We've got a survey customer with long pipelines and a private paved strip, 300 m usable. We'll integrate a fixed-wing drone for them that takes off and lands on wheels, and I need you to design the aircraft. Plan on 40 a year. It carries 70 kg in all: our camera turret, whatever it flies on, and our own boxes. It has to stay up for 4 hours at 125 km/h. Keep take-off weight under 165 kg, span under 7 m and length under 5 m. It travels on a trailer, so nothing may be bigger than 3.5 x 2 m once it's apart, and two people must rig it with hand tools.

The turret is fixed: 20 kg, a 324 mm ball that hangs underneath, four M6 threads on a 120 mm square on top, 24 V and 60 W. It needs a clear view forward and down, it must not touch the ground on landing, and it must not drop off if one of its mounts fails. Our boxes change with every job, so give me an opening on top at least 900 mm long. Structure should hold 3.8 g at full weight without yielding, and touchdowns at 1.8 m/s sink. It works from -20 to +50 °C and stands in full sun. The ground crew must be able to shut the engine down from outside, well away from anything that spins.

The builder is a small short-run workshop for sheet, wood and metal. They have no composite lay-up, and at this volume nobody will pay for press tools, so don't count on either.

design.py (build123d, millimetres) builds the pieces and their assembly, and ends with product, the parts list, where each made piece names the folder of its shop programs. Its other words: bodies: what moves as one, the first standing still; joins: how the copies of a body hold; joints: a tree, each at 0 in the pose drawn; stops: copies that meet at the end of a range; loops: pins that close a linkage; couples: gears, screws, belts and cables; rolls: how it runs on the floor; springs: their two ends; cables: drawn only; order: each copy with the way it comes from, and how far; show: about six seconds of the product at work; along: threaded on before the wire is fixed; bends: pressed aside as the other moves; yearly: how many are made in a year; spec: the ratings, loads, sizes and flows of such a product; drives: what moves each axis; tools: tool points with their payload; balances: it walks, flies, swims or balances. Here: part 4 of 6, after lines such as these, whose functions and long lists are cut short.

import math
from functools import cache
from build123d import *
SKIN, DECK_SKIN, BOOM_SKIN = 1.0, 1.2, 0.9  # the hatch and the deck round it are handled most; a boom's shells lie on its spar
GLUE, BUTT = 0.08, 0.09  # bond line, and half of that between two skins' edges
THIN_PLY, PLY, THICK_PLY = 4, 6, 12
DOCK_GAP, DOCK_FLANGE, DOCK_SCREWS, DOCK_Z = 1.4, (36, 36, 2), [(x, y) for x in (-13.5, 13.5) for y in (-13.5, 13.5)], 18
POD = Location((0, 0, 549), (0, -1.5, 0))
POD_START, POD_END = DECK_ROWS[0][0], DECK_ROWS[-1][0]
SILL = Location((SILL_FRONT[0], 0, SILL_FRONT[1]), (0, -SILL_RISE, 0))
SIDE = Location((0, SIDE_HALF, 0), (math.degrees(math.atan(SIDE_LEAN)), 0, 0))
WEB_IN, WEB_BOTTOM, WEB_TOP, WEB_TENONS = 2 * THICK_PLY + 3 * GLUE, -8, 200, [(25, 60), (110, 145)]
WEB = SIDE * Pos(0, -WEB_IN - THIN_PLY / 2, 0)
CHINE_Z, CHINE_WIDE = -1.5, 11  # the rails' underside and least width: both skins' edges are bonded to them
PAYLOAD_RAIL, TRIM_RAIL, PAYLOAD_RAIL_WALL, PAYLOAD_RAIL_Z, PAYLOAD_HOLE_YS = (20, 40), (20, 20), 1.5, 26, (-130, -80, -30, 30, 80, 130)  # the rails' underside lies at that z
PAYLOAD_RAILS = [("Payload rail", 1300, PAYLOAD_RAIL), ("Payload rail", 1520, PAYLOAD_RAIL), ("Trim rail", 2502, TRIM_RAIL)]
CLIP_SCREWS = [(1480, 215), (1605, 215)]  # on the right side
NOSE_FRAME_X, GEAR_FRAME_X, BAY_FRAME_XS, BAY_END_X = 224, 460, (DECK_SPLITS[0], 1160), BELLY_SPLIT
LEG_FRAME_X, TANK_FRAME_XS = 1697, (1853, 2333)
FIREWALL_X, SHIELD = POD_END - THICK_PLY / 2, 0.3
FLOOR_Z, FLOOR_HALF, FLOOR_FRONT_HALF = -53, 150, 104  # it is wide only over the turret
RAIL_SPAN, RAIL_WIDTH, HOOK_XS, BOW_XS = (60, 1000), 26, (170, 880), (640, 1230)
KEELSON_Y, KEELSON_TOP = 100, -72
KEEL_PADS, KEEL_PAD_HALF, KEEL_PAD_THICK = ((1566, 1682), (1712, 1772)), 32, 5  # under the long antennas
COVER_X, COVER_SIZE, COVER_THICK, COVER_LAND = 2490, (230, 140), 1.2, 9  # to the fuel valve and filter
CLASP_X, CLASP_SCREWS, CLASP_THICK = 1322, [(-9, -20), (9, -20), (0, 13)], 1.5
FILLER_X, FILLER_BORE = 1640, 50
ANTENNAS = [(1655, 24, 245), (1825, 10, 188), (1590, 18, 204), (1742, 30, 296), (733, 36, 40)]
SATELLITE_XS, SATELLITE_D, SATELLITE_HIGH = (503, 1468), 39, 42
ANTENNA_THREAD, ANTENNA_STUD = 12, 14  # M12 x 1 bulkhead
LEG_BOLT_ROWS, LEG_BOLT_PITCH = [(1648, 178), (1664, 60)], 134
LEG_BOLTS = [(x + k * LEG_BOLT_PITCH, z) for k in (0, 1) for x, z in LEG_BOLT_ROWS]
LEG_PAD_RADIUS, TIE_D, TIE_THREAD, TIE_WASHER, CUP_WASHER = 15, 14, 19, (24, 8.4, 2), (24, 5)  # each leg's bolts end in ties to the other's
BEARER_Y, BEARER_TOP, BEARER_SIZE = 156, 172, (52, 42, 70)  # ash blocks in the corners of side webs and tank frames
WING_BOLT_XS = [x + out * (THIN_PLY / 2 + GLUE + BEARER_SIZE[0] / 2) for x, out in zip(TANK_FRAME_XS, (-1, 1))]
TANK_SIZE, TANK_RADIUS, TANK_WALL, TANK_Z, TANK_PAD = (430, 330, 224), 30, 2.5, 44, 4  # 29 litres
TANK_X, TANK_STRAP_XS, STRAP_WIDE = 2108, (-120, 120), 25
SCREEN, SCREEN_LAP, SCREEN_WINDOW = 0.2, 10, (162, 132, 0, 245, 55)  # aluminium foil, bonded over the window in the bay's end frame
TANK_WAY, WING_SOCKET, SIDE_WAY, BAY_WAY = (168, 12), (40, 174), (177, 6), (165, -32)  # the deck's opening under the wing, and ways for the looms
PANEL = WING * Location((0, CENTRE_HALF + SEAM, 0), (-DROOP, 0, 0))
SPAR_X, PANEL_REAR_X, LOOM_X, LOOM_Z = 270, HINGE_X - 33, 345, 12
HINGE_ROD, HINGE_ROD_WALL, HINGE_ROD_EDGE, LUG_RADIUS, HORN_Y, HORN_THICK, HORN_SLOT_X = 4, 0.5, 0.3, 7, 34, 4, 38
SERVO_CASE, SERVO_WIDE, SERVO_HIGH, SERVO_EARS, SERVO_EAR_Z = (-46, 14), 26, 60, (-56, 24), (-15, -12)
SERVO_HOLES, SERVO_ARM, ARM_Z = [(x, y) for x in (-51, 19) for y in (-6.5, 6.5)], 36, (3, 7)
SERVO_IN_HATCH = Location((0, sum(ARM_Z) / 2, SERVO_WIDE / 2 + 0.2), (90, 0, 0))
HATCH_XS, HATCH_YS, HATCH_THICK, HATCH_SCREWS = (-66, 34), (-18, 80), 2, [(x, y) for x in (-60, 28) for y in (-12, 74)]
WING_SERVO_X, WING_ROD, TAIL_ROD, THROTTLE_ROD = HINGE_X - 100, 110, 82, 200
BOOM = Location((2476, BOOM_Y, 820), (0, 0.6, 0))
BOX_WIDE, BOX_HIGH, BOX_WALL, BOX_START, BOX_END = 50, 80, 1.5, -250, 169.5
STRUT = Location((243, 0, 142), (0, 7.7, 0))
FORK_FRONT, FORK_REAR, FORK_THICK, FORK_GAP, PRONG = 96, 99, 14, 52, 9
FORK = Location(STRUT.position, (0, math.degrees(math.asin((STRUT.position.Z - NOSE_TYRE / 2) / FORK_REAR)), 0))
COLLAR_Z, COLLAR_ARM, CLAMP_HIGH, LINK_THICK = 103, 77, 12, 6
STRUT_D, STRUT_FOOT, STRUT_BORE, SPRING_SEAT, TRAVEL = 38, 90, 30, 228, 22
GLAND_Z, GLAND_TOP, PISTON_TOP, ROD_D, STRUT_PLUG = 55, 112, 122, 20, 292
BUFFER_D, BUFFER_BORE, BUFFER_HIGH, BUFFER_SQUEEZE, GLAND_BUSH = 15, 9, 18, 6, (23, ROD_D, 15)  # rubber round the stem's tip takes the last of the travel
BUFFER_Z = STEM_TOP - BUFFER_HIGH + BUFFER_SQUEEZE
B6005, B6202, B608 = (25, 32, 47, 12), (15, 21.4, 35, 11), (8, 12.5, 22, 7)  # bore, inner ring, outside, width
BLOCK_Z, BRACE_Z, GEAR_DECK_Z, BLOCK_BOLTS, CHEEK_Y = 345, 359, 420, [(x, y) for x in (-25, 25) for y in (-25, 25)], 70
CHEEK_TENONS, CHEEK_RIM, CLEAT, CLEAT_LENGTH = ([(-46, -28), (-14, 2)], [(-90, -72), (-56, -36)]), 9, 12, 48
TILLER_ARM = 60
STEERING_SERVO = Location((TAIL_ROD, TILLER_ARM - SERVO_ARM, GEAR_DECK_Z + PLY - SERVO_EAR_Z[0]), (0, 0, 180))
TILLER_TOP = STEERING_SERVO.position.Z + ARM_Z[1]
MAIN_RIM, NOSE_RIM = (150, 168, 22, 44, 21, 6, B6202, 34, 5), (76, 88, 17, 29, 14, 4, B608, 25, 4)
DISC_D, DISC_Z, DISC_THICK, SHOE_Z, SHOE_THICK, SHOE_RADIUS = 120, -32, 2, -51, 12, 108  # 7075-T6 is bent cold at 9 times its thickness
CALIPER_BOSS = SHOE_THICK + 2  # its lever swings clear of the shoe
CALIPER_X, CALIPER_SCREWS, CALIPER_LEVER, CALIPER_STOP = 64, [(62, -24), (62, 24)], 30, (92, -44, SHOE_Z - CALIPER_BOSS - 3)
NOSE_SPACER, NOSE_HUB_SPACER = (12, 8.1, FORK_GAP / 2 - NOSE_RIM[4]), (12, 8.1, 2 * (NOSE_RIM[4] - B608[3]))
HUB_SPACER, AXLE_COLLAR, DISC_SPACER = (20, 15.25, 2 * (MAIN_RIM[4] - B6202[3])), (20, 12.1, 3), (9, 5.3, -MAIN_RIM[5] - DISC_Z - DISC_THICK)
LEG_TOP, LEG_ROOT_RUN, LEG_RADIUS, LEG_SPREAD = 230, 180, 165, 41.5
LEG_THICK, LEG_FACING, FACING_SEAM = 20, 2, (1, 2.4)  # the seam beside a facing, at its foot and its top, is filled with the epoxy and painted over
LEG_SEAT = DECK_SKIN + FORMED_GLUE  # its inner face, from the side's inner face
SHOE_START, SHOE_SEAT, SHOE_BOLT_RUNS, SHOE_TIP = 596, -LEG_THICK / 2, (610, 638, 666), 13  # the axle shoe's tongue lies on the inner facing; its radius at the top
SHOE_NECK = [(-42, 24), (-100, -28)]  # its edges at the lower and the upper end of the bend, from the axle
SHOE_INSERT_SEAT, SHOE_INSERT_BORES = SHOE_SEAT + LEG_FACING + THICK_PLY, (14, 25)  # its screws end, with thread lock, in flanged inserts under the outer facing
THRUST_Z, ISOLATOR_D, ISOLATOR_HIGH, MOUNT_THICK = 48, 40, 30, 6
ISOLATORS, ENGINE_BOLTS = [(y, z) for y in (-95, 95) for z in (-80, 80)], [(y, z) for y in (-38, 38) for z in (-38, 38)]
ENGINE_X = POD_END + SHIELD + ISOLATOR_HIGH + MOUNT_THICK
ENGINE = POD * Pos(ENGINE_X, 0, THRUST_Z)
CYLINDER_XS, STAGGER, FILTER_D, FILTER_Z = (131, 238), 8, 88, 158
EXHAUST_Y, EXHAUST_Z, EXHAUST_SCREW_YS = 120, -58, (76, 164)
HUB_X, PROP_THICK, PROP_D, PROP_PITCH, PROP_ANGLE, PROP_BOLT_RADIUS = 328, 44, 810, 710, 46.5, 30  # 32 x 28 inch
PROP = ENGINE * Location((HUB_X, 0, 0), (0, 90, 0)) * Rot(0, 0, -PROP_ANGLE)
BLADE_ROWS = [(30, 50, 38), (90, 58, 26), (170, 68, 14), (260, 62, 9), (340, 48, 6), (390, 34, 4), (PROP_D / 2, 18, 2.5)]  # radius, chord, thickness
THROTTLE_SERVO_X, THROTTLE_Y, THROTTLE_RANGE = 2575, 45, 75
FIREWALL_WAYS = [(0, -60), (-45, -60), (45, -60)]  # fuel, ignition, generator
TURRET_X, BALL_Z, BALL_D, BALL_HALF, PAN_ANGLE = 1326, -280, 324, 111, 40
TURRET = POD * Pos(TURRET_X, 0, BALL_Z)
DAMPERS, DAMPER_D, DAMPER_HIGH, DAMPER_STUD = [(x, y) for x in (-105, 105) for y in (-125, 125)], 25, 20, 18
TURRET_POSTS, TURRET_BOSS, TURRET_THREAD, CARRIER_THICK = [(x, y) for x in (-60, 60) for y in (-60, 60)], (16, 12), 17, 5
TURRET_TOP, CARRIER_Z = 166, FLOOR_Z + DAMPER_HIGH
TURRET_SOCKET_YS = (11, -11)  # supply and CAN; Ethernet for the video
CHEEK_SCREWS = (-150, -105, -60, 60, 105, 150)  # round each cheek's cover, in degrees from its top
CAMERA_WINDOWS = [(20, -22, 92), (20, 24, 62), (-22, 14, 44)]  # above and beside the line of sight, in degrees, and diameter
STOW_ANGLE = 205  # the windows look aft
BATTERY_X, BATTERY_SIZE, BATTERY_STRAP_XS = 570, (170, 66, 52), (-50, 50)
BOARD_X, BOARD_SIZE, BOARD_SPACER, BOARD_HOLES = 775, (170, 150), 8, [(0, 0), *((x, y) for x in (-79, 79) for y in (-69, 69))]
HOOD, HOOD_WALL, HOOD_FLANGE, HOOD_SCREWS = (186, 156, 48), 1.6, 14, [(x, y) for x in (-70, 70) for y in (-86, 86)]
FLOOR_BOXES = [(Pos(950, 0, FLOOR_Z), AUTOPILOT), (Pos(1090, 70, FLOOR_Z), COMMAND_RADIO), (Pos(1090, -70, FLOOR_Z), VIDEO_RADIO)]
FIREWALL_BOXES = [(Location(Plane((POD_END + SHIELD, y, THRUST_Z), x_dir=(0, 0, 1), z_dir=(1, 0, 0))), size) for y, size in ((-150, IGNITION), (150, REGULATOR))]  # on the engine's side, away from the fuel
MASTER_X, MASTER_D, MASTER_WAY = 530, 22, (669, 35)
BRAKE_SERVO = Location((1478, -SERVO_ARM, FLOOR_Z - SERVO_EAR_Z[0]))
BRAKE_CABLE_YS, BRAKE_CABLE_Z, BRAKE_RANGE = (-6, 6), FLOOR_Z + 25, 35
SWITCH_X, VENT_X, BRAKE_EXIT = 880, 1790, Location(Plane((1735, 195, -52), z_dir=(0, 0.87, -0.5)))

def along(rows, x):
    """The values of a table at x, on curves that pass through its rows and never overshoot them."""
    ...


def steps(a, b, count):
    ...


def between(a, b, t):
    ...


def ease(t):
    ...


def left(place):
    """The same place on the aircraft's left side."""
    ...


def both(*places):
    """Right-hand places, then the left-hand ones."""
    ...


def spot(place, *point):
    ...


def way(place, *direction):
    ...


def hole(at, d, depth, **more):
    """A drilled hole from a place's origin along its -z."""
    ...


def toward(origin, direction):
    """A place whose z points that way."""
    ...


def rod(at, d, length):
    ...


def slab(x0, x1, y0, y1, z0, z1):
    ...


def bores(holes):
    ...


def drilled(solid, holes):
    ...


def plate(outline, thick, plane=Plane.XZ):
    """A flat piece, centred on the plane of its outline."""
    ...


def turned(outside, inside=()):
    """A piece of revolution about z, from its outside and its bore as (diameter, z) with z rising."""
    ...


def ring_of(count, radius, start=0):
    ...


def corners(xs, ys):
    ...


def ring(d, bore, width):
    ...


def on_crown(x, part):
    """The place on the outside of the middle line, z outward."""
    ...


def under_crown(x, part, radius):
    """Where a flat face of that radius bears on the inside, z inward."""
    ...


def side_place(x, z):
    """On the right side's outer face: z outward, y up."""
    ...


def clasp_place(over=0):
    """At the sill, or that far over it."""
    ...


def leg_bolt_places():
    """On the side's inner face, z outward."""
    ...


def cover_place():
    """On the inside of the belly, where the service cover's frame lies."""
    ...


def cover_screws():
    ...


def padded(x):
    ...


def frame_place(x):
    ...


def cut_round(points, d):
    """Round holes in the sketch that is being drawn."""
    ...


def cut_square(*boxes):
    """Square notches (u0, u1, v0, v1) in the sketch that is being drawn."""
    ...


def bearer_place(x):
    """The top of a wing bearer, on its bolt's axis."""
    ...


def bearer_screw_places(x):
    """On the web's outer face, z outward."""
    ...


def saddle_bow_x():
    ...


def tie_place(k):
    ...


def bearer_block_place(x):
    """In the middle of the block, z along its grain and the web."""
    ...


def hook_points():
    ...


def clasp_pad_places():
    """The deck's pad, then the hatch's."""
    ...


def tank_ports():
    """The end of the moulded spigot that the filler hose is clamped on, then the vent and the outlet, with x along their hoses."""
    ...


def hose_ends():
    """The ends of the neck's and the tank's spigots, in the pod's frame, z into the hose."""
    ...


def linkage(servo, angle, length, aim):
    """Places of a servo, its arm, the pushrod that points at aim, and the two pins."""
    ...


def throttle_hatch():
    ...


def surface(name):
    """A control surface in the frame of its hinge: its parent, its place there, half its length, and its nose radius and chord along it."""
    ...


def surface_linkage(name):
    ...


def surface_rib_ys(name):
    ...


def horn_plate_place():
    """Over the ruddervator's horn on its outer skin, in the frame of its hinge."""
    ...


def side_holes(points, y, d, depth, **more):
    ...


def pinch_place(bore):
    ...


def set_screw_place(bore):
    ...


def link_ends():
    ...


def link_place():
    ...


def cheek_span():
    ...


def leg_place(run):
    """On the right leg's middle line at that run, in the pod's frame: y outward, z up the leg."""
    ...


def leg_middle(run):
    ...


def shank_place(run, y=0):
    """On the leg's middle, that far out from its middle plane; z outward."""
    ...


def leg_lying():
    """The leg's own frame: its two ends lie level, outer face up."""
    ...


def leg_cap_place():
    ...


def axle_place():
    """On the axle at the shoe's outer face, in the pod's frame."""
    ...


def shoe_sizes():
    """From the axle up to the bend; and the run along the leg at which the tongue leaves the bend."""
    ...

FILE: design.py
def shoe_outlines():
    """The wheel plate as (x, height over the axle), and the tongue as (x, distance from the bend)."""
    (high, run), ((x0, x1), (x2, x3)) = shoe_sizes(), SHOE_NECK
    tip = leg_middle(SHOE_BOLT_RUNS[0]) - axle_place().position.X, run - SHOE_BOLT_RUNS[0]
    with BuildSketch() as lower:
        Polygon((x0, high), (-18, -20), (30, -20), (50, -32), (72, -32), (72, -13), (50, -13), (50, 13), (72, 13), (72, 32), (48, 32), (x1 + 10, high - 3), (x1, high - 3), (x1, high), align=None)
        fillet([v for v in lower.vertices() if v.X > x1 + 1 or v.Y < high - 4], 4)
    with BuildSketch() as tongue:
        Polygon((x2, 0), (x3, 0), tip, align=None)
        with Locations(tip):
            Circle(SHOE_TIP)
        make_hull()
    return lower.sketch, tongue.sketch


def shoe_holes():
    """Drilled after bending."""
    tongue = [hole(axle_place().inverse() * shank_place(run, SHOE_SEAT), 8.4, SHOE_THICK + 4) for run in SHOE_BOLT_RUNS]
    return tongue + side_holes(CALIPER_SCREWS, -SHOE_THICK, 5.5, SHOE_THICK + 2) + side_holes([(0, 0)], -SHOE_THICK, 12.2, SHOE_THICK + 5)


def make_axle_shoe():
    (lower, tongue), high = shoe_outlines(), shoe_sizes()[0]
    knee = Axis((0, -SHOE_THICK - SHOE_RADIUS, high), (1, 0, 0))
    neck = lambda t: Wire.make_polygon([(between(SHOE_NECK[0][k], SHOE_NECK[1][k], t), y, high) for k, y in ((0, 0), (1, 0), (1, -SHOE_THICK), (0, -SHOE_THICK))])
    with BuildPart() as shoe:
        extrude(Plane.XZ * lower, amount=SHOE_THICK, dir=(0, -1, 0))
        add(Solid.make_loft([neck(t).rotate(knee, t * LEG_SPREAD) for t in steps(0, 1, 8)]))
        add(Solid.extrude(Pos(0, 0, high) * (Plane.XZ * tongue.face()), (0, -SHOE_THICK, 0)).rotate(knee, LEG_SPREAD))
        add(bores(shoe_holes()), mode=Mode.SUBTRACT)
    return shoe.part


# ---------------------------------------------------------------- engine and propeller
def along_x(x, y=0, z=0):
    return Location((x, y, z), (0, 90, 0))


def throttle_linkage():
    servo = POD * throttle_hatch() * SERVO_IN_HATCH
    up = spot(servo.inverse(), *spot(POD * Pos(throttle_hatch().position), -1e4 * math.sin(math.radians(THROTTLE_RANGE / 2)), 0, 1e4 * math.cos(math.radians(THROTTLE_RANGE / 2))))
    angle = round(math.degrees(math.atan2(up[1], up[0])))
    aft = Vector(way(POD, THROTTLE_ROD, 0, 0))
    links = linkage(servo, angle, THROTTLE_ROD, (servo * Rot(0, 0, angle) * Pos(SERVO_ARM, 0, ARM_Z[1])).position + aft)
    return {**links, "lever": Pos(aft) * links["arm"]}


def cylinder_places():
    return [Location((x - side * STAGGER, 0, 0), (0, 0, 90 - 90 * side)) for side in (1, -1) for x in CYLINDER_XS]


def make_engine():
    """A 550 cc two-stroke flat four with generator and twin carburettors."""
    with BuildSketch() as fin:
        RectangleRounded(98, 104, 20)
    with BuildPart() as cylinder:
        add([rod(toward((0, 40, 0), (0, 1, 0)), 70, 158), rod(toward((0, 195, 0), (0, 1, 0)), 20, 38), slab(-20, 20, 64, 176, EXHAUST_Z, -25)])
        add([Pos(0, y, 0) * plate(fin.sketch, 3).solid() for y in steps(96, 192, 8)])
        add([rod(Pos(0, y, EXHAUST_Z), 6, 14) for y in EXHAUST_SCREW_YS], mode=Mode.SUBTRACT)
    with BuildPart() as engine:
        add(slab(48, 290, -54, 54, -58, 62))
        fillet(engine.edges().filter_by(Axis.X), 22)
        add(along_x(0) * turned([(130, 0), (130, 30), (104, 50), (80, 50), (80, 292), (58, HUB_X - 18)]).solid())
        add(slab(84, 276, -30, 30, 55, 92))
        for x in CYLINDER_XS:
            add([slab(x - 44, x + 32, -THROTTLE_Y + 6, THROTTLE_Y - sum(ARM_Z) / 2, 90, 140), rod(Pos(x, 0, 140), 50, FILTER_Z - 140 + 12)])
        add([rod(along_x(HUB_X - 40), 36.2, 30), rod(ENGINE.inverse() * throttle_linkage()["lever"] * Pos(0, 0, -10), 10.1, 10.5), *(rod(along_x(0, y, z), 8, 18) for y, z in ENGINE_BOLTS)], mode=Mode.SUBTRACT)
        add([at * cylinder.part.solid() for at in cylinder_places()])
    return engine.part


def prop_bolts():
    return ring_of(6, PROP_BOLT_RADIUS, 30)


def make_prop_hub():
    return drilled(turned([(36, -39.9), (36, -17), (84, -15), (84, 0), (20, 0), (20, 20)]), [hole(Pos(x, y, 0), 8, 20) for x, y in prop_bolts()])


def blade_section(radius):
    """The thick edge leads, and lies forward: turning clockwise as seen from the nose, the blade pushes air aft."""
    chord, thick = along(BLADE_ROWS, radius)
    angle = math.degrees(math.atan2(PROP_PITCH, math.tau * radius)) * ease((radius - 36) / 110)
    points = [(Rot(-angle, 0, 0) * Pos(radius, chord / 2 * math.cos(t), thick / 2 * math.sin(t) * (1 + 0.25 * math.cos(t)))).position + (0, 0, PROP_THICK / 2) for t in steps(0, math.tau, 12)[:-1]]
    return Wire([Edge.make_spline(points, periodic=True, parameters=list(range(13)))])


def make_propeller():
    blade = Solid.make_loft([blade_section(r) for r in (between(BLADE_ROWS[0][0], PROP_D / 2, between(t, ease(t), 0.6)) for t in steps(0, 1, 16))])
    with BuildPart() as prop:
        add(ring(90, 20.1, PROP_THICK))
        add([blade, blade.rotate(Axis.Z, 180)])
        add([rod(Pos(x, y, -1), 8.2, PROP_THICK + 2) for x, y in prop_bolts()], mode=Mode.SUBTRACT)
    return prop.part


def make_pressure_plate():
    with BuildSketch() as disc:
        Circle(42)
        cut_round([(0, 0)], 20)
        cut_round(prop_bolts(), 8.5)
    return plate(disc.sketch, MOUNT_THICK, Plane.XY)


def make_air_filter():
    return turned([(60, 0), (60, 12), (FILTER_D, 14), (FILTER_D, 20), (FILTER_D - 5, 20), (FILTER_D - 5, 64), (FILTER_D, 64), (FILTER_D, 70), (FILTER_D - 4, 72)], [(50, 0), (50, 60), (0, 60), (0, 72)])


def make_muffler():
    """From the middle between one side's cylinders."""
    pitch = CYLINDER_XS[1] - CYLINDER_XS[0]
    with BuildPart() as muffler:
        add(along_x(0, EXHAUST_Y, EXHAUST_Z - 44) * turned([(40, -95), (60, -85), (60, 85), (40, 95)]).solid())
        for x in (-pitch / 2, pitch / 2):
            add([slab(x - 20, x + 20, 64, 176, EXHAUST_Z - 4, EXHAUST_Z), rod(Pos(x, EXHAUST_Y, EXHAUST_Z - 30), 30, 27)])
            add([rod(Pos(x, y, EXHAUST_Z - 5), 6.6, 6) for y in EXHAUST_SCREW_YS], mode=Mode.SUBTRACT)
        add(toward((0, EXHAUST_Y, EXHAUST_Z - 44), (0, -1, -0.7)) * ring(24, 21, 70).solid())
    return muffler.part


def make_engine_mount():
    with BuildSketch() as mount:
        Circle(68)
        for side in (1, -1):
            SlotCenterToCenter(2 * math.hypot(*ISOLATORS[0]), ISOLATOR_D + 2, rotation=side * math.degrees(math.atan2(ISOLATORS[3][1], ISOLATORS[3][0])))
        fillet([v for v in mount.vertices() if math.hypot(v.X, v.Y) < 70], 10)
        cut_round([(0, 0)], 70)
        cut_round(ISOLATORS + ENGINE_BOLTS, 9)
    return plate(mount.sketch, MOUNT_THICK)


def make_bobbin(d, high, thread, stud):
    """A rubber isolator with a stud below and a tapped hole above."""
    return turned([(thread, -stud), (thread, 0), (d, 0), (d, 3), (d - 5, high / 2), (d, high - 3), (d, high)], [(0, -stud), (0, high - 1.6 * thread), (thread, high - 1.6 * thread), (thread, high)])


# ---------------------------------------------------------------- camera turret
def make_turret_base():
    top, (boss, high) = TURRET_TOP, TURRET_BOSS
    with BuildPart() as base:
        add(turned([(224, top - 6), (224, top), (46, top), (46, top + 34)]))
        add([rod(Pos(0, y, top + 34), 18, 12) for y in TURRET_SOCKET_YS])
        add([rod(Pos(x, y, top), boss, high) for x, y in TURRET_POSTS])
    return drilled(base.part, [hole(Pos(x, y, top + high), 6, TURRET_THREAD) for x, y in TURRET_POSTS])


def make_turret_carrier():
    side = 2 * TURRET_POSTS[3][0]
    with BuildSketch() as carrier:
        RectangleRounded(side + 24, side + 24, 12)
        for post, damper in zip(TURRET_POSTS, DAMPERS):
            SlotCenterPoint(((post[0] + damper[0]) / 2, (post[1] + damper[1]) / 2), damper, DAMPER_D + 1)
        RectangleRounded(side - 20, side - 20, 16, mode=Mode.SUBTRACT)
        cut_round(TURRET_POSTS + DAMPERS, 6.4)
    return plate(carrier.sketch, CARRIER_THICK, Plane.XY)


def ball_room(play):
    with BuildPart() as room:
        Sphere(BALL_D / 2 - 3 + play, rotation=(90, 0, 0))
        add(slab(-200, 200, -BALL_HALF - play, BALL_HALF + play, -200, 200), mode=Mode.INTERSECT)
        add(rod(toward((0, -BALL_HALF - 20 - play, 0), (0, 1, 0)), 60 + play, 2 * (BALL_HALF + 20 + play)))
    return room.part


def make_turret_yoke():
    r, top = BALL_D / 2, TURRET_TOP - 6.3
    with BuildSketch() as arch:
        with Locations((0, -r / 2)):
            RectangleRounded(2 * BALL_HALF + 2, 2 * (r / 2 + 140), 100)
    with BuildPart() as yoke:
        with BuildSketch(Plane.XZ):
            with BuildLine():
                RadiusArc((0, -r), (r, 0), -r)
                TangentArc((r, 0), (112, top), tangent=(0, 1))
                Polyline((112, top), (0, top), (0, -r))
            make_face()
        revolve(axis=Axis.Z)
        add(plate(arch.sketch, 400, Plane.YZ), mode=Mode.SUBTRACT)
        add([slab(-200, 200, -BALL_HALF - 1, BALL_HALF + 1, -200, 0), ball_room(0.5).solid()], mode=Mode.SUBTRACT)
        for side in (1, -1):
            cheek = toward((0, 0, 0), (0, side, 0))
            add(cheek * turned([(222, BALL_HALF + 5.5), (222, r)], [(219, BALL_HALF + 5.5), (219, r)]).solid(), mode=Mode.SUBTRACT)
            ways = [Vector(0.62 * math.sin(math.radians(a)), side * 0.785, 0.62 * math.cos(math.radians(a))) for a in CHEEK_SCREWS]
            add([rod(toward(v * (r - 2), v), 7, 30) for v in ways], mode=Mode.SUBTRACT)
    return yoke.part


def window_places():
    """Where each window's glass lies, z outward; the ball looks along -x."""
    return [(Rot(0, up, 0) * Rot(0, 0, aside) * Rot(0, -90, 0) * Pos(0, 0, math.sqrt((BALL_D / 2 - 3) ** 2 - d * d / 4) - 5), d) for up, aside, d in CAMERA_WINDOWS]


def make_camera_ball():
    with BuildPart() as ball:
        add(ball_room(0))
        add([rod(at, d, 30) for at, d in window_places()], mode=Mode.SUBTRACT)
    return ball.part


def make_window(k):
    return turned([(CAMERA_WINDOWS[k][2] - 0.2, 0), (CAMERA_WINDOWS[k][2] - 0.2, 3)])


# ---------------------------------------------------------------- electrics
def box_screws(size):
    return corners((-size[0] / 2 - 6, size[0] / 2 + 6), (-size[1] / 2 + 8, size[1] / 2 - 8))


def box_sockets(size):
    """In one or two rows on the lid."""
    long, wide, _, count = size
    ys = (-wide / 5, wide / 5) if count > 3 else (0,)
    return corners(steps(14 - long / 2, long / 2 - 14, math.ceil(count / len(ys)) - 1), ys)[:count]


def make_box(size):
    """A flanged case with a socket for each lead and hose."""
    long, wide, high, _ = size
    with BuildPart() as case:
        add(slab(-long / 2, long / 2, -wide / 2, wide / 2, 0, high))
        fillet(case.edges().filter_by(Axis.Z), 4)
        add([slab(-long / 2 - 12, long / 2 + 12, 2 - wide / 2, wide / 2 - 2, 0, 2.5), *(rod(Pos(x, y, high), 13, 8) for x, y in box_sockets(size))])
        add([rod(Pos(x, y, 0), 4, 3) for x, y in box_screws(size)], mode=Mode.SUBTRACT)
    return case.part


def make_battery():
    with BuildPart() as pack:
        Box(*BATTERY_SIZE, align=(Align.CENTER, Align.CENTER, Align.MIN))
        fillet(pack.edges().filter_by(Axis.X), 4)
    return pack.part


def make_power_board():
    with BuildPart() as board:
        with BuildSketch():
            RectangleRounded(*BOARD_SIZE, 4)
            cut_round(BOARD_HOLES, 3.2)
        extrude(amount=1.6)
    return board.part


def make_board_hood():
    """It keeps drips and loose things off the board; air and leads pass through its ends."""
    long, wide, high = HOOD
    with BuildSketch() as section:
        with Locations((0, high / 2 - 10)):
            RectangleRounded(wide + 2 * HOOD_WALL, high + 20 + 2 * HOOD_WALL, 6 + HOOD_WALL)
        with Locations((0, 1.25)):
            Rectangle(wide + 2 * HOOD_FLANGE, 2.5)
        with Locations((0, high / 2 - 10)):
            RectangleRounded(wide, high + 20, 6, mode=Mode.SUBTRACT)
        cut_square((-wide, wide, -40, 0))
    return drilled(plate(section.sketch, long, Plane.YZ), [hole(Pos(x, y, 2.5), 4, 3) for x, y in HOOD_SCREWS])


def make_master_switch():
    return turned([(6, -46), (18, -44), (18, -26), (MASTER_D, -26), (MASTER_D, 0), (25, 0), (25, 1), (23, 2), (16, 2), (16, 1.5)])


def make_switch():
    with BuildPart() as switch:
        add([slab(-6.5, 6.5, -4, 4, -10, 0), slab(-5, 5, -0.4, 0.4, -15, -10), rod(Pos(0, 0, 0), 6, 8), rod(Pos(0, 0, 8), 3, 9.7)])
    return switch.part


def make_panel_nut(d, flats, high):
    with BuildPart() as ring_nut:
        with BuildSketch():
            RegularPolygon(flats / 2, 6, major_radius=False)
            Circle(d / 2, mode=Mode.SUBTRACT)
        extrude(amount=high)
    return ring_nut.part


def make_grommet(profile):
    return turned(*profile)


def make_fuel_valve():
    """With its filter; its stem goes through the firewall."""
    with BuildPart() as valve:
        add(along_x(0) * turned([(8, -72), (8, -60), (26, -56), (26, 0), (16, 0), (16, 22), (8, 22), (8, 36)], [(5, -72), (5, 36)]).solid())
        add(rod(Pos(-16, 0, 5), 20, 30))
    return valve.part


# ---------------------------------------------------------------- where each copy goes, what holds it and how it gets there
places, bodies, joins, cables = {}, {"airframe": []}, [], []
joints, loops, couples, drives = [], [], [], []
HAND = {1: "Right", -1: "Left"}
UP, DOWN, AFT, FORWARD = (0, 0, 1), (0, 0, -1), (1, 0, 0), (-1, 0, 0)
OVER, ABOUT, ACROSS, LYING = Rot(180, 0, 0), Rot(0, 0, 180), Rot(0, 0, 90), Rot(-90, 0, 0)


def on(side, place, turn=Location()):
    """A right-hand place on that side; turn lays a piece there that is symmetric about another plane than its XZ."""
    return place if side > 0 else left(place) * turn


def fit(name, *at, body="airframe"):
    """Notes copies of a piece at those places, and gives their names."""
    first = len(places.setdefault(name, [])) + 1
    places[name] += at
    names = [f"{name}-{first + k}" for k in range(len(at))]
    bodies.setdefault(body, []).extend(names)
    return names


def place_of(copy):
    name, k = copy.rsplit("-", 1)
    return places[name][int(k) - 1]


def join(these, those, how="glue"):
    joins.extend([a, b, how] for a in these for b in those)


def put(copies, place=Location(), direction=UP, travel=100):
    return [{"put": copies, "from": way(place, *direction), "travel": travel}]


def each(copies, place=Location(), direction=UP, travel=100):
    return [step for copy in copies for step in put([copy], place, direction, travel)]


def slid(copies, travel, direction=UP):
    """Steps that bring each copy in along an axis of its own."""
    return [step for copy in copies for step in put([copy], place_of(copy), direction, travel)]


def screwed(name, *at, body="airframe"):
    return slid(fit(name, *at, body=body), float(name.split("x")[-1]) + 1)


def group(name, order, place=Location(), direction=UP, travel=100):
    return [{"group": name, "steps": order}, *put(["@" + name], place, direction, travel)]


def hinge(name, parent, place, axis=UP, **more):
    joints.append({"name": name, "type": "hinge", "on": parent, "moves": name, "at": spot(place, 0, 0, 0), "axis": way(place, *axis), **more})


def drive(name, by, rated, peak, speed):
    drives.append({"joint": name, "by": by, "rated": rated, "peak": peak, "speed": speed})


def bearing(number, place, inner_body, outer_body):
    return fit(f"Bearing {number} inner ring", place, body=inner_body) + fit(f"Bearing {number} outer ring", place, body=outer_body)


def inserts(host, at):
    names = fit("Bolt insert", *at)
    join(names, host)
    return slid(names, 15)


def connector(host, at):
    """The steps that seat a socket in its host, and that screw the lead's plug on."""
    socket = fit("Loom socket", at)
    join(socket, host)
    return slid(socket, 22), slid(fit("Loom plug", at), 12)


def dock_socket(host, at):
    socket = fit("Dock socket", at)
    join(socket, host)
    return slid(socket, 22)


def dock_plug(at):
    """The steps that screw a plug to the back of its panel; at is its socket's place."""
    heads = [at * Pos(x, y, DOCK_GAP + THIN_PLY + DOCK_FLANGE[2]) for x, y in DOCK_SCREWS]
    return slid(fit("Dock plug", at), 10) + screwed("Tapping screw 2.9x6.5", *heads)


def servo(name, links, screw_length=9.5, **more):
    """Its case and arm, and the steps that screw it down."""
    unit = fit("Servo", links["servo"]) + fit("Servo arm", links["arm"], body=f"{name} servo")
    hinge(f"{name} servo", "airframe", links["servo"], **more)
    return unit, screwed(f"Tapping screw 3.5x{screw_length}", *(links["servo"] * Pos(x, y, SERVO_EAR_Z[1]) for x, y in SERVO_HOLES))


def pushrod(name, length, links):
    pins = fit("Link pin", links["pins"][0], body=f"{name} servo") + fit("Link pin", links["pins"][1], body=name)
    hinge(f"{name} rod", f"{name} servo", links["rod"])
    loops.append({"between": [f"{name} rod", name], "at": spot(links["pins"][1], 0, 0, 3), "axis": way(links["rod"], *UP)})
    return slid(fit(f"Pushrod {length}", links["rod"], body=f"{name} rod"), 6) + slid(pins, 11)


def hatch_frame(skin, side, hatch):
    frame = fit("Servo hatch frame", on(side, hatch * Pos(0, 0, PLY / 2) * LYING))
    join(frame, skin)
    return put(frame, on(side, hatch), UP, 20)


def servo_hatch(name, side, hatch, links, speed, leverage=1):
    """The servo is screwed to its hatch, and the hatch to its frame. leverage: the least that the linkage gives."""
    unit, screws = servo(name, links, 13)
    drive(name, unit, round(4 * leverage, 1), round(12 * leverage, 1), speed)
    at = on(side, hatch)
    inside = put(fit(f"{HAND[side]} servo hatch", at)) + put(unit, at, UP, 50) + screws
    return group(f"{name} hatch", inside, at, DOWN, 35) + screwed("Tapping screw 2.9x9.5", *(on(side, hatch * Pos(x, y, -HATCH_THICK) * OVER) for x, y in HATCH_SCREWS))


def control_surface(kind, side, travel, speed, leverage=1):
    """The steps that bond a surface and offer it up, and those that fit its servo."""
    s, name, title = surface(kind), f"{HAND[side].lower()} {kind}", kind.capitalize()
    at = s["parent"] * s["at"]
    upper, lower = (fit(f"{title} skin {'AB'[side * face < 0]}", on(side, at) * turn, body=name) for face, turn in ((1, Location()), (-1, OVER)))
    ribs = [fit(f"{title} rib {1 if kind == 'ruddervator' else k + 1}", on(side, at * Pos(0, y, 0)), body=name)[0] for k, y in enumerate(surface_rib_ys(kind))]
    bushes = fit("Hinge bush", *(on(side, at * toward((0, y + out * (PLY / 2 + 1.3), 0), (0, -out, 0))) for y, out in zip(surface_rib_ys(kind), (-1, 1, 1))), body=name)
    horn = fit(f"{title} horn", on(side, at * Pos(0, HORN_Y, 0)), body=name)
    for rib, bush in zip(ribs, bushes):
        join([rib], [bush, *upper, *lower])
    join(upper, lower)
    join(horn, ribs[1:2])
    hinge(name, "airframe", on(side, at), (0, 1, 0), range=travel)
    links = {k: [on(side, p) for p in v] if k == "pins" else on(side, v) for k, v in surface_linkage(kind).items()}
    bonded = put(lower) + put(ribs, on(side, at), UP, 30) + slid(bushes, 8, DOWN) + put(horn, on(side, at), UP, 60) + put(upper, on(side, at), UP, 30)
    if kind == "ruddervator":
        cover = fit("Horn plate", on(side, at * horn_plate_place()), body=name)
        join(cover, upper)
        bonded += slid(cover, 10)
    return group(name, bonded, on(side, at), AFT, 40), servo_hatch(name, side, s["parent"] * s["hatch"], links, speed, leverage) + pushrod(name, s["rod"], links)


def wheel(name, parent, at, kind, rim, number, spacer):
    """The steps that put two rim halves into a tyre, with their bearings."""
    halves, tyre = fit(f"{kind} rim half", at * OVER, at, body=name), fit(f"{kind} tyre", at, body=name)
    rings = [bearing(number, at * turn * Pos(0, 0, rim[4] - rim[6][3]), parent, name) for turn in (OVER, Location())]
    for half, pair in zip(halves, rings):
        join([half], pair[1:], "press")
    join(tyre, halves, "press")
    hinge(name, parent, at, (0, 0, 1 if way(at, *UP)[1] > 0 else -1))
    inner = fit(f"{kind} hub spacer", at * Pos(0, 0, -spacer[2] / 2), body=parent)
    pilot = fit(f"{kind} rim pilot", at * Pos(0, 0, 0.2 - spacer[2] / 2), body=name)
    join(pilot, halves[:1])
    return put(tyre) + slid(halves, 30) + slid(pilot, 35) + put(rings[0], at, DOWN, 15) + put(inner, at, UP, 35) + put(rings[1], at, UP, 15)


def nose_gear():
    """The steps that build the steering head between its cheeks and push it into the gear frame, and those that hang the strut in it."""
    deck = fit("Gear deck", STRUT * Pos(0, 0, GEAR_DECK_Z + PLY / 2))
    block, brace = fit("Steering block", STRUT), fit("Gear brace", STRUT * Pos(0, 0, BRACE_Z))
    join(brace, block)
    low, high = (bearing(6005, STRUT * Pos(0, 0, z), "steering", "airframe") for z in (BLOCK_Z, GEAR_DECK_Z - B6005[3]))
    join(block, [low[1], high[1]], "press")
    tiller_at = STRUT * Location((0, 0, TILLER_TOP - CLAMP_HIGH / 2), (0, 0, -90))
    links = linkage(STRUT * STEERING_SERVO, -90, TAIL_ROD, spot(tiller_at, -TILLER_ARM, 0, 0))
    unit, screws = servo("steering", links)
    head = (put(block) + put(brace, STRUT, DOWN, 20) + put(low, STRUT, DOWN, 10) + slid(fit("Steering spacer", STRUT * Pos(0, 0, BLOCK_Z + B6005[3]), body="steering"), 70) + put(high, STRUT, UP, 10) + put(deck, STRUT, UP, 10)
            + screwed("Cap screw M5x16", *(STRUT * Pos(x, y, GEAR_DECK_Z + PLY) for x, y in BLOCK_BOLTS)) + put(unit, STRUT, UP, 55) + screws)

    def clamp(name, at, bore, travel):
        collar = fit(name, at, body="steering")
        join(collar, tube, "clamp")
        return put(collar, STRUT, UP, travel) + screwed("Cap screw M5x20", at * pinch_place(bore), body="steering") + screwed("Set screw M5x6", at * set_screw_place(bore), body="steering")

    def pin(d, length, at, host, body):
        name = fit(f"Dowel {d}x{length}", at * LYING * Pos(0, 0, -length / 2), body=body)
        join(name, host, "press")
        return slid(name, length + 2)

    tube, piston, fork = fit("Strut tube", STRUT, body="steering"), fit("Piston rod", STRUT, body="suspension"), fit("Fork", FORK, body="fork")
    gland, buffer = fit("Strut gland", STRUT, body="steering"), fit("Strut buffer", STRUT * Pos(0, 0, BUFFER_Z), body="suspension")
    bushes = fit("Gland bush", *(STRUT * Pos(0, 0, z) for z in (GLAND_Z + 2, GLAND_TOP - GLAND_BUSH[2] - 1)), body="steering")
    join(gland, bushes, "press")
    join(piston, buffer)
    lined = put(gland) + put(bushes[:1], STRUT, DOWN, 20) + put(bushes[1:], STRUT, UP, 20)
    strut = (put(piston) + slid(buffer, 15) + group("gland", lined, STRUT, DOWN, 125) + put(fit("Strut spring", STRUT * Pos(0, 0, PISTON_TOP), body="steering"), STRUT, UP, 90)
             + put(tube, STRUT, UP, 145) + clamp("Strut collar", STRUT * Pos(0, 0, COLLAR_Z), STRUT_D, TILLER_TOP - COLLAR_Z + 10) + put(fork, STRUT, DOWN, 30) + pin(6, 36, FORK, fork, "fork")
             + put(fit("Torque link", link_place(), body="torque link"), STRUT, FORWARD, 40) + pin(5, 20, link_ends()[0], ["Strut collar-1"], "steering") + pin(5, 20, link_ends()[1], fork, "fork"))
    hinge("steering", "airframe", STRUT * Pos(0, 0, BLOCK_Z), range=[-30, 30])
    drive("steering", unit, round(4 * TILLER_ARM / SERVO_ARM, 1), round(12 * TILLER_ARM / SERVO_ARM, 1), round(200 * SERVO_ARM / TILLER_ARM))
    joints.append({"name": "suspension", "type": "slide", "on": "steering", "moves": "suspension", "at": spot(STRUT, 0, 0, GLAND_TOP), "axis": way(STRUT, *UP), "range": [0, TRAVEL]})
    hinge("fork", "suspension", FORK, (0, 1, 0))
    hinge("torque link", "steering", link_ends()[0], (0, 1, 0))
    loops.append({"between": ["torque link", "fork"], "at": spot(link_ends()[1], 0, 0, 0), "axis": (0, 1, 0)})
    hub, outer = FORK * Pos(FORK_REAR, 0, 0) * LYING, FORK_GAP / 2 + PRONG
    bolts = [hub * Pos(x, y, 0) for x, y in ring_of(3, NOSE_RIM[7])]
    rolling = (wheel("nose wheel", "fork", hub, "Nose", NOSE_RIM, 608, NOSE_HUB_SPACER) + screwed("Cap screw M4x16", *(at * Pos(0, 0, NOSE_RIM[5]) for at in bolts), body="nose wheel")
               + slid(fit("Lock nut M4", *(at * OVER * Pos(0, 0, NOSE_RIM[5]) for at in bolts), body="nose wheel"), 12)
               + slid(fit("Nose spacer", *(hub * turn * Pos(0, 0, NOSE_RIM[4]) for turn in (Location(), OVER)), body="fork"), 10))
    strut += group("nose wheel", rolling, FORK, AFT, 100) + screwed("Cap screw M8x80", hub * Pos(0, 0, outer), body="fork") + slid(fit("Lock nut M8", hub * OVER * Pos(0, 0, outer), body="fork"), 12)
    hung = (group("strut", strut, STRUT, DOWN, 140) + slid(fit("Tiller spacer", STRUT * Pos(0, 0, GEAR_DECK_Z), body="steering"), 30)
            + clamp("Tiller", tiller_at, B6005[0], 20) + pushrod("steering", TAIL_ROD, links))
    cheeks = fit("Gear cheek", *both(POD * Pos(0, CHEEK_Y, 0)))
    join(cheeks, deck + brace)
    head += [step for cheek, side in zip(cheeks, HAND) for step in put([cheek], POD, (0, side, 0), 10)]
    return cheeks, group("steering head", head, POD, FORWARD, 10), hung


def main_gear(side):
    hand, name = HAND[side], f"{HAND[side].lower()} wheel"
    hub = on(side, POD * axle_place() * LYING * Pos(0, 0, -SHOE_Z))
    inside = hub * Pos(0, 0, SHOE_Z - SHOE_THICK)
    bolts = [hub * Pos(x, y, 0) for x, y in ring_of(3, MAIN_RIM[7])]
    rolling = (wheel(name, "airframe", hub, "Main", MAIN_RIM, 6202, HUB_SPACER) + screwed("Cap screw M5x45", *(at * Pos(0, 0, MAIN_RIM[5]) for at in bolts), body=name)
               + slid(fit("Disc spacer", *(at * OVER * Pos(0, 0, MAIN_RIM[5]) for at in bolts), body=name), 35)
               + slid(fit("Brake disc", hub * Pos(0, 0, DISC_Z + DISC_THICK / 2), body=name), 12, DOWN) + slid(fit("Lock nut M5", *(at * Pos(0, 0, DISC_Z) * OVER for at in bolts), body=name), 10))
    lever_at = hub * Pos(CALIPER_X, 0, SHOE_Z - CALIPER_BOSS)
    caliper = fit(f"{hand} brake caliper", hub) + fit("Caliper lever", lever_at, body=f"{hand.lower()} brake")
    hinge(f"{hand.lower()} brake", "airframe", lever_at, (0, 0, -side))
    couples.append({"follows": f"{hand.lower()} brake", "drive": "brake servo", "ratio": SERVO_ARM / CALIPER_LEVER, "cable": True})
    shank = lambda y: [on(side, POD * shank_place(run, y)) for run in SHOE_BOLT_RUNS]
    leg, outer, inner = (fit(f"{hand} {piece}", on(side, POD * leg_lying())) for piece in ("leg", "outer leg facing", "inner leg facing"))
    cap, seat = fit("Leg cap", on(side, POD * leg_cap_place())), shank(SHOE_SEAT)[0]
    join(leg, outer + inner + cap)
    order = (put(leg) + inserts(leg, shank(SHOE_INSERT_SEAT - THICK_PLY)) + slid(outer, 30) + slid(inner, 30, DOWN) + put(cap, on(side, POD * leg_place(SHOE_START)), DOWN, 10)
             + put(fit(f"{hand} axle shoe", on(side, POD * axle_place())), seat, DOWN, 30) + screwed("Button screw M8x25", *(at * OVER for at in shank(SHOE_SEAT - SHOE_THICK)))
             + slid(fit("Axle", hub), 30) + slid(fit("Lock nut M12", inside * OVER), 20) + group(name, rolling, hub, UP, 80)
             + slid(fit("Axle collar", hub * Pos(0, 0, MAIN_RIM[4])), 22) + slid(fit("Lock nut M12", hub * Pos(0, 0, MAIN_RIM[4] + AXLE_COLLAR[2])), 18)
             + put(caliper, hub, AFT, 35) + screwed("Cap screw M5x20", *(inside * Pos(x, y, 0) * OVER for x, y in CALIPER_SCREWS)))
    seats = [on(side, POD * at * Pos(0, 0, LEG_SEAT + LEG_THICK + CUP_WASHER[1])) for at in leg_bolt_places()]
    return group(f"{hand.lower()} leg", order, seats[0], UP, 30) + slid(fit("Cup washer", *seats), 15) + screwed("Countersunk screw M8x70", *seats)

def antenna(name, x, part):
    bed, pad = GLUE * (part == "belly"), (KEEL_PAD_THICK + GLUE) * (part == "belly" and padded(x))
    return slid(fit(name, POD * on_crown(x, part) * Pos(0, 0, bed)), ANTENNA_STUD + 2) + slid(fit("Antenna nut", POD * under_crown(x, part, 10.4) * Pos(0, 0, pad)), ANTENNA_STUD)


def boxes(names, rows):
    return [step for name, (at, size) in zip(names, rows) for step in slid(fit(name, POD * at), 20) + screwed("Tapping screw 3.5x9.5", *(POD * at * Pos(x, y, 2.5) for x, y in box_screws(size)))]


def strapped(name, at, things):
    straps = fit(name, *at)
    join(straps, things, "tie")
    return [{"put": [strap], "in_place": "tied"} for strap in straps]


def bay_floor():
    floor = fit("Bay floor", POD * Pos(0, 0, FLOOR_Z - PLY / 2))
    packs = fit("Battery", *both(POD * Pos(BATTERY_X, BATTERY_SIZE[1] / 2, FLOOR_Z)))
    board = POD * Pos(BOARD_X, 0, FLOOR_Z)
    posts, mounts = [board * Pos(x, y, 0) for x, y in BOARD_HOLES], [POD * Pos(TURRET_X + x, y, FLOOR_Z) for x, y in DAMPERS]
    unit, screws = servo("brake", {"servo": POD * BRAKE_SERVO, "arm": POD * BRAKE_SERVO * ACROSS}, range=[0, BRAKE_RANGE])
    drive("brake servo", unit, 4, 12, 200)
    tip = POD * BRAKE_SERVO * ACROSS * Pos(SERVO_ARM, 0, ARM_Z[1])
    order = put(floor) + each(packs, POD, UP, 20) + strapped("Battery strap", [POD * Pos(BATTERY_X + x, 0, FLOOR_Z + (BATTERY_SIZE[2] - PLY) / 2) for x in BATTERY_STRAP_XS], packs + floor)
    order += put(fit("Board spacer", *posts), POD, UP, 10) + slid(fit("Power board", board * Pos(0, 0, BOARD_SPACER)), 20) + screwed("Tapping screw 2.9x16", *(at * Pos(0, 0, BOARD_SPACER + 1.6) for at in posts))
    order += slid(fit("Board hood", board), 55) + screwed("Tapping screw 3.5x9.5", *(board * Pos(x, y, 2.5) for x, y in HOOD_SCREWS)) + boxes(["Autopilot", "Command radio", "Video radio"], FLOOR_BOXES)
    order += put(unit, POD, UP, 55) + screws + slid(fit("Brake equaliser", tip * Pos(0, 0, 3), body="brake servo"), 6) + slid(fit("Link pin", tip, body="brake servo"), 11)
    order += slid(fit("Turret damper", *mounts), 20) + slid(fit("Lock nut M6", *(at * Pos(0, 0, -PLY) * OVER for at in mounts)), 14)
    order += slid(fit("Turret carrier", POD * Pos(TURRET_X, 0, CARRIER_Z + CARRIER_THICK / 2)), 10)
    return order + screwed("Button screw M6x12", *(at * Pos(0, 0, DAMPER_HIGH + CARRIER_THICK) for at in mounts))


def fuel_tank():
    """The steps that bond its floor, and those that lower it in."""
    at, low = POD * Pos(TANK_X, 0, TANK_Z), -TANK_SIZE[2] / 2 - TANK_PAD
    floor, pad, tank = fit("Tank floor", at * Pos(sum(TANK_FRAME_XS) / 2 - TANK_X, 0, low - THIN_PLY / 2)), fit("Tank pad", at * Pos(0, 0, low + TANK_PAD / 2)), fit("Fuel tank", at)
    join(floor, pad + ["Front tank frame-1", "Rear tank frame-1", "Keelson-1", "Keelson-2"])
    elbows = [fit(name, at * port)[0] for name, port in zip(("Tank vent valve", "Tank elbow"), tank_ports()[1:])]
    hose, clips = fit("Filler hose", POD), fit("Hose clip", *(POD * end * Pos(0, 0, -18) for end in hose_ends()))
    join(hose, tank + ["Filler neck-1"], "press")
    join(hose, clips, "clamp")
    piped = slid(clips, 20) + [{"put": hose, "in_place": "threaded"}]
    join(elbows, tank, "press")
    straps = strapped("Tank strap", [at * Pos(x, 0, -(TANK_PAD + THIN_PLY) / 2) for x in TANK_STRAP_XS], tank)
    join(floor, ["Tank strap-1", "Tank strap-2"])
    return put(floor, POD, UP, 300) + put(pad, POD, UP, 300), put(tank, POD, UP, 300) + slid(elbows, 30) + straps + piped


def hatch():
    skin = fit("Hatch", POD * SILL)
    rails = fit("Hatch rail", *both(POD * SILL * Pos(0, 0, PLY / 2) * LYING))
    bows = [fit(name, frame_place(x))[0] for name, x in zip(("Front hatch bow", "Rear hatch bow"), BOW_XS)]
    pads = fit("Hatch clasp pad", *both(POD * clasp_pad_places()[1]))
    hooks = fit("Hatch hook", *both(*(POD * SILL * Pos(x, y, 0) for x, y in hook_points())))
    nuts = fit("Nut plate M3", *both(POD * clasp_place() * Pos(*CLASP_SCREWS[2], -DECK_SKIN - GLUE - PLY - 0.25) * OVER))
    join(skin, rails + bows + pads)
    for pad, pad_nut in zip(pads, nuts):
        join([pad], [pad_nut])
    join(rails, bows)
    join(rails[:1], hooks[:2])
    join(rails[1:], hooks[2:])
    order = put(skin) + put(bows, POD * SILL, DOWN, 250) + put(rails, POD * SILL, DOWN, 30) + slid(hooks, 10, DOWN) + [s for *pair, side in zip(pads, nuts, HAND) for s in each(pair, POD, (0, -side, 0), 30)]
    order += [step for x in SATELLITE_XS for step in antenna("Satellite antenna", x, "deck")]
    clasps = [on(side, POD * clasp_place() * Pos(0, 0, CLASP_THICK / 2), ABOUT) for side in HAND]
    order = group("hatch", order, POD * SILL, (math.sqrt(0.5), 0, math.sqrt(0.5)), 90) + slid(fit("Hatch clasp", *clasps), 10)
    order += screwed("Tapping screw 3.5x9.5", *(at * Pos(x, y, CLASP_THICK / 2) for at in clasps for x, y in CLASP_SCREWS[:2]))
    return order + screwed("Button screw M3x16", *(at * Pos(*CLASP_SCREWS[2], CLASP_THICK / 2) for at in clasps))


def wing_socket():
    return POD * along_x(TANK_FRAME_XS[0] + THIN_PLY / 2, *WING_SOCKET) * ABOUT


def firewall():
    wall, shield, valve = fit("Firewall", frame_place(FIREWALL_X)), fit("Heat shield", frame_place(POD_END + SHIELD / 2)), fit("Fuel valve", POD * Pos(POD_END - THICK_PLY, *FIREWALL_WAYS[0]))
    valve_nut, grommets = fit("Valve nut", POD * along_x(POD_END + SHIELD, *FIREWALL_WAYS[0])), fit("Grommet", *(POD * along_x(POD_END + SHIELD, *p) for p in FIREWALL_WAYS[1:]))
    join(wall, shield)
    join(wall, grommets, "press")
    order = put(wall) + put(shield, POD, AFT, 10) + inserts(wall, [POD * along_x(POD_END, y, THRUST_Z + z) * OVER for y, z in ISOLATORS]) + put(valve, POD, FORWARD, 40) + slid(valve_nut, 26) + slid(grommets, 14)
    return wall, group("firewall", order + boxes(["Ignition unit", "Regulator"], FIREWALL_BOXES), POD, AFT, 100)


def side_web(side, frames, ties):
    """The web with its chine rail and sill rail, and the steps that bond the first two, the legs' pads and the wing's bearers to the frames."""
    out, at = (0, side, 0), lambda place, turn=Location(): on(side, POD * place, turn)
    girder, chine, sill = fit("Side web", at(WEB)), fit("Chine rail", at(Pos(0, 0, CHINE_Z + PLY / 2), OVER)), fit("Sill rail", at(SILL * Pos(0, 0, -PLY / 2) * LYING))
    inner, outer = (fit("Leg pad", *(at(SIDE * Pos(x, -GLUE - THICK_PLY / 2 - k * (THICK_PLY + GLUE), z)) for x, z in LEG_BOLT_ROWS)) for k in (1, 0))
    washers = fit("Tie washer", *(at(place * Pos(0, 0, -WEB_IN - THIN_PLY - TIE_WASHER[2])) for place in leg_bolt_places()))
    cheek = fit("Bulkhead cheek", frame_place(BAY_END_X) * Rot(0, 0, 90 - 90 * side))
    join(girder, frames[1:] + chine + sill + inner + washers + cheek)
    join(cheek, chine + ["Bay deck-1"])
    join(chine, frames[:4])
    join(sill, frames[1:4])
    for a, b in [*zip(inner, outer), *zip(ties, washers)]:
        join([a], [b])
    order, screws = slid(washers, 5), []
    for x, frame in zip(WING_BOLT_XS, frames[6:]):
        bearer, insert = fit("Wing bearer", at(bearer_block_place(x), ABOUT)), fit("Bearer insert", at(bearer_place(x) * Pos(0, 0, -BEARER_SIZE[2])))
        join(bearer, insert + girder + [frame])
        order += group(f"{bearer[0].lower()} with its insert", put(bearer) + slid(insert, 75, DOWN), POD, out, 60)
        screws += screwed("Tapping screw 4.2x25", *map(at, bearer_screw_places(x)))
    order += slid(girder, 300) + screws + put(inner, at(WEB), out, 20) + put(outer, at(WEB), out, 20) + put(chine, POD, out, 80) + put(cheek, POD, out, 40)
    return girder, chine, sill, outer, order


def pod():
    belly = fit("Front belly", POD) + fit("Rear belly", POD)
    keel_pads, cover_frame = fit("Front keel pad", POD) + fit("Rear keel pad", POD), fit("Cover frame", POD * cover_place() * Pos(0, 0, PLY / 2))
    vent = fit("Hose fitting", POD * under_crown(VENT_X, "belly", 11))
    join(keel_pads, belly[1:])
    join(cover_frame, belly[1:])
    join(vent, belly[1:], "press")
    order = each(belly, POD) + put(keel_pads + cover_frame, POD, UP, 140) + slid(vent, 10) + [step for name, (x, *_) in zip(ANTENNA_NAMES, ANTENNAS) for step in antenna(name, x, "belly")]
    order += slid(fit("Ignition switch", POD * on_crown(SWITCH_X, "belly") * Pos(0, 0, -SKIN - 0.02)), 20, DOWN) + slid(fit("Switch nut", POD * on_crown(SWITCH_X, "belly") * Pos(0, 0, 0.02)), 18)
    order += slid(fit("Master switch", POD * on_crown(MASTER_X, "belly") * Pos(0, 0, GLUE)), 50) + slid(fit("Master switch nut", POD * under_crown(MASTER_X, "belly", 14.5)), 48)

    # The skeleton is bonded in a jig, and lowered into the belly
    stations = {"Nose frame": NOSE_FRAME_X, "Gear frame": GEAR_FRAME_X, "Front bay frame": BAY_FRAME_XS[0], "Rear bay frame": BAY_FRAME_XS[1], "Bay end frame": BAY_END_X, "Leg frame": LEG_FRAME_X,
                "Front tank frame": TANK_FRAME_XS[0], "Rear tank frame": TANK_FRAME_XS[1]}
    frames = [fit(name, frame_place(x))[0] for name, x in stations.items()]
    keelsons, bow = fit("Keelson", *both(POD * Pos(0, KEELSON_Y, 0))), fit("Saddle bow", frame_place(saddle_bow_x()))
    ties = [fit(TIE_NAMES[k % 2], POD * Pos(k // 2 * LEG_BOLT_PITCH, 0, 0) * tie_place(k % 2))[0] for k in range(len(LEG_BOLTS))]
    stops = fit("Cable stop", *(POD * along_x(BAY_END_X + THIN_PLY / 2, y, BRAKE_CABLE_Z) for y in BRAKE_CABLE_YS))
    sockets, plugs = zip(*(connector(frames[6:7], on(side, wing_socket())) for side in HAND))
    webs, chines, sills, leg_pads, sides = (sum(column, []) for column in zip(*(side_web(side, frames, ties) for side in HAND)))
    wall, walled = firewall()
    join(keelsons, belly + frames[3:] + wall + ["Bay floor-1"])
    join(wall, webs + chines)
    screen = fit("Vapour screen", frame_place(BAY_END_X + THIN_PLY / 2 + GLUE + SCREEN / 2))
    join(frames[4:5], stops + screen)
    join(frames[5:6], bow)
    join(belly[:1], frames[:5] + chines + belly[1:])
    join(belly[1:], frames[4:] + chines + wall)
    cheeks, head, hung = nose_gear()
    skeleton = put(keelsons) + put(frames[1:], POD, UP, 60) + head + put(frames[:1], POD, FORWARD, 10)
    join(cheeks, frames[:2])
    for x, inward, tenons, frame in zip(cheek_span(), (1, -1), CHEEK_TENONS, frames):
        at = Pos(x + inward * CLEAT / 2, CHEEK_Y + PLY / 2 + GLUE + CLEAT / 2, (tenons[0][0] + tenons[1][1]) / 2) * LYING
        for cleat, cheek, side in zip(fit("Gear cleat", *both(POD * at)), cheeks, HAND):
            join([cleat], [cheek, frame])
            skeleton += put([cleat], POD, (inward, side, 0), 15)
    skeleton += put(bow + screen, POD, AFT, 10) + put(ties, POD, (0, 1, 0), 400) + sides + walled
    order += group("skeleton", skeleton, POD, UP, 140)

    cradled, lowered = fuel_tank()
    rails = [fit(name, POD * Pos(x, 0, PAYLOAD_RAIL_Z + size[1] / 2))[0] for name, x, size in PAYLOAD_RAILS]
    order += hung + group("bay floor", bay_floor(), POD, UP, 380) + put(rails, POD, (0, 1, 0), 400) + cradled + slid(stops, 10) + sum(sockets, [])
    join(["Bay floor-1"], frames[1:5])
    join(rails, webs)

    nose, bay, rear = (fit(name, POD) for name in ("Nose deck", "Bay deck", "Rear deck"))
    pads, neck = fit("Deck clasp pad", *both(POD * clasp_pad_places()[0])), fit("Filler neck", POD * on_crown(FILLER_X, "deck"))
    clips = [POD * side_place(*p) for p in CLIP_SCREWS]
    nuts = fit("Nut plate M3", *(at * Pos(0, 0, -DECK_SKIN - GLUE - 0.15) * OVER for at in clips))
    join(belly[:1], nose + bay)
    join(belly[1:], bay + rear)
    join(nose, frames[:3] + bay + sills + chines)
    join(bay, frames[2:6] + sills + chines + leg_pads + pads + neck + nuts + rear)
    join(rear, frames[6:] + wall + chines + leg_pads + bow)
    order += put(sills, POD, UP, 20) + put(nose, POD, UP, 220) + group("bay deck", put(bay) + slid(nuts, 10) + screwed("Button screw M3x10", *clips), POD, UP, 320) + slid(neck, 55)
    order += [{"put": [pad], "path": [(0, -9 * side, 0), (0, 0, -40), (120, 0, 0), (0, -100 * side, 0), (0, 0, 240)]} for pad, side in zip(pads, HAND)]
    order += group("rear deck", put(rear) + hatch_frame(rear, 1, POD * throttle_hatch()), POD, UP, 260) + lowered + sum(plugs, [])
    order += slid(fit("Filler gasket", place_of(neck[0]) * Pos(0, 0, 1.2)), 5) + slid(fit("Filler cap", place_of(neck[0]) * Pos(0, 0, 3)), 12)
    order += slid(fit("Service cover", POD * cover_place() * Pos(0, 0, -COVER_THICK / 2)), 10, DOWN)
    order += screwed("Tapping screw 2.9x9.5", *(POD * cover_place() * Pos(x, y, -COVER_THICK) * OVER for x, y in cover_screws()))
    cone, pitot = (fit(name, POD * along_x(POD_START)) for name in ("Nose cone", "Pitot tube"))
    join(cone, nose + pitot)
    return order + slid(cone, 15, DOWN) + slid(pitot, 56, DOWN)


def power_plant():
    links = throttle_linkage()
    unit = fit("Engine", ENGINE) + fit("Propeller hub", PROP, body="propeller") + fit("Throttle lever", links["lever"], body="throttle")
    hinge("propeller", "airframe", PROP)
    drive("propeller", unit[:2], 50, 55, 39000)  # it is started on the ground, with a starter held to the propeller's hub
    hinge("throttle", "airframe", links["lever"], (0, 0, 1 if way(links["lever"], *UP)[1] > 0 else -1), range=[0, THROTTLE_RANGE])
    mounted = put(unit) + put(fit("Engine mount", frame_place(ENGINE_X - MOUNT_THICK / 2) * Pos(0, 0, THRUST_Z)), POD, FORWARD, 10)
    mounted += screwed("Cap screw M8x20", *(ENGINE * along_x(-MOUNT_THICK, y, z) * OVER for y, z in ENGINE_BOLTS))
    order = slid(fit("Engine isolator", *(ENGINE * along_x(-MOUNT_THICK - ISOLATOR_HIGH, y, z) for y, z in ISOLATORS)), 25) + group("engine", mounted, POD, AFT, 60)
    order += screwed("Cap screw M8x16", *(ENGINE * along_x(0, y, z) for y, z in ISOLATORS))
    mufflers = fit("Muffler", *(ENGINE * Location((sum(CYLINDER_XS) / 2 - side * STAGGER, 0, 0), (0, 0, 90 - 90 * side)) for side in HAND))
    order += slid(mufflers, 20, DOWN) + screwed("Cap screw M6x16", *(ENGINE * at * Pos(0, y, EXHAUST_Z - 4) * OVER for at in cylinder_places() for y in EXHAUST_SCREW_YS))
    filters = fit("Air filter", *(ENGINE * Pos(x, 0, FILTER_Z) for x in CYLINDER_XS))
    join(filters, unit[:1], "clamp")
    order += slid(filters, 15) + servo_hatch("throttle", 1, POD * throttle_hatch(), links, 200) + pushrod("throttle", THROTTLE_ROD, links)
    order += slid(fit("Propeller", PROP, body="propeller"), 25) + slid(fit("Pressure plate", PROP * Pos(0, 0, PROP_THICK + MOUNT_THICK / 2), body="propeller"), 10)
    return order + screwed("Cap screw M8x65", *(PROP * Pos(x, y, PROP_THICK + MOUNT_THICK) for x, y in prop_bolts()), body="propeller")


def turret():
    yoke = TURRET * Rot(0, 0, PAN_ANGLE)
    ball = yoke * Rot(0, STOW_ANGLE, 0)
    unit = fit("Turret base", TURRET) + fit("Turret yoke", yoke, body="pan") + fit("Camera ball", ball, body="tilt")
    windows = [fit(name, ball * at, body="tilt")[0] for name, (at, _) in zip(WINDOW_NAMES, window_places())]
    hinge("pan", "airframe", TURRET)
    hinge("tilt", "pan", yoke, (0, 1, 0), range=[0, 185])
    drive("pan", unit[:2], 2, 5, 60)
    drive("tilt", unit[1:], 2, 5, 60)
    posts = fit("Turret post", *(TURRET * Pos(x, y, TURRET_TOP + TURRET_BOSS[1]) for x, y in TURRET_POSTS))
    order = slid(posts, 80, DOWN) + put(unit + windows, POD, DOWN, 70)
    return order + screwed("Cap screw M6x90", *(POD * Pos(TURRET_X + x, y, CARRIER_Z + CARRIER_THICK) for x, y in TURRET_POSTS))


def boom_socket():
    return BOOM * along_x(BOX_START - DOCK_GAP, 0, DOCK_Z) * ABOUT


def panel_socket():
    return PANEL * Pos(LOOM_X, -DOCK_GAP, LOOM_Z) * LYING
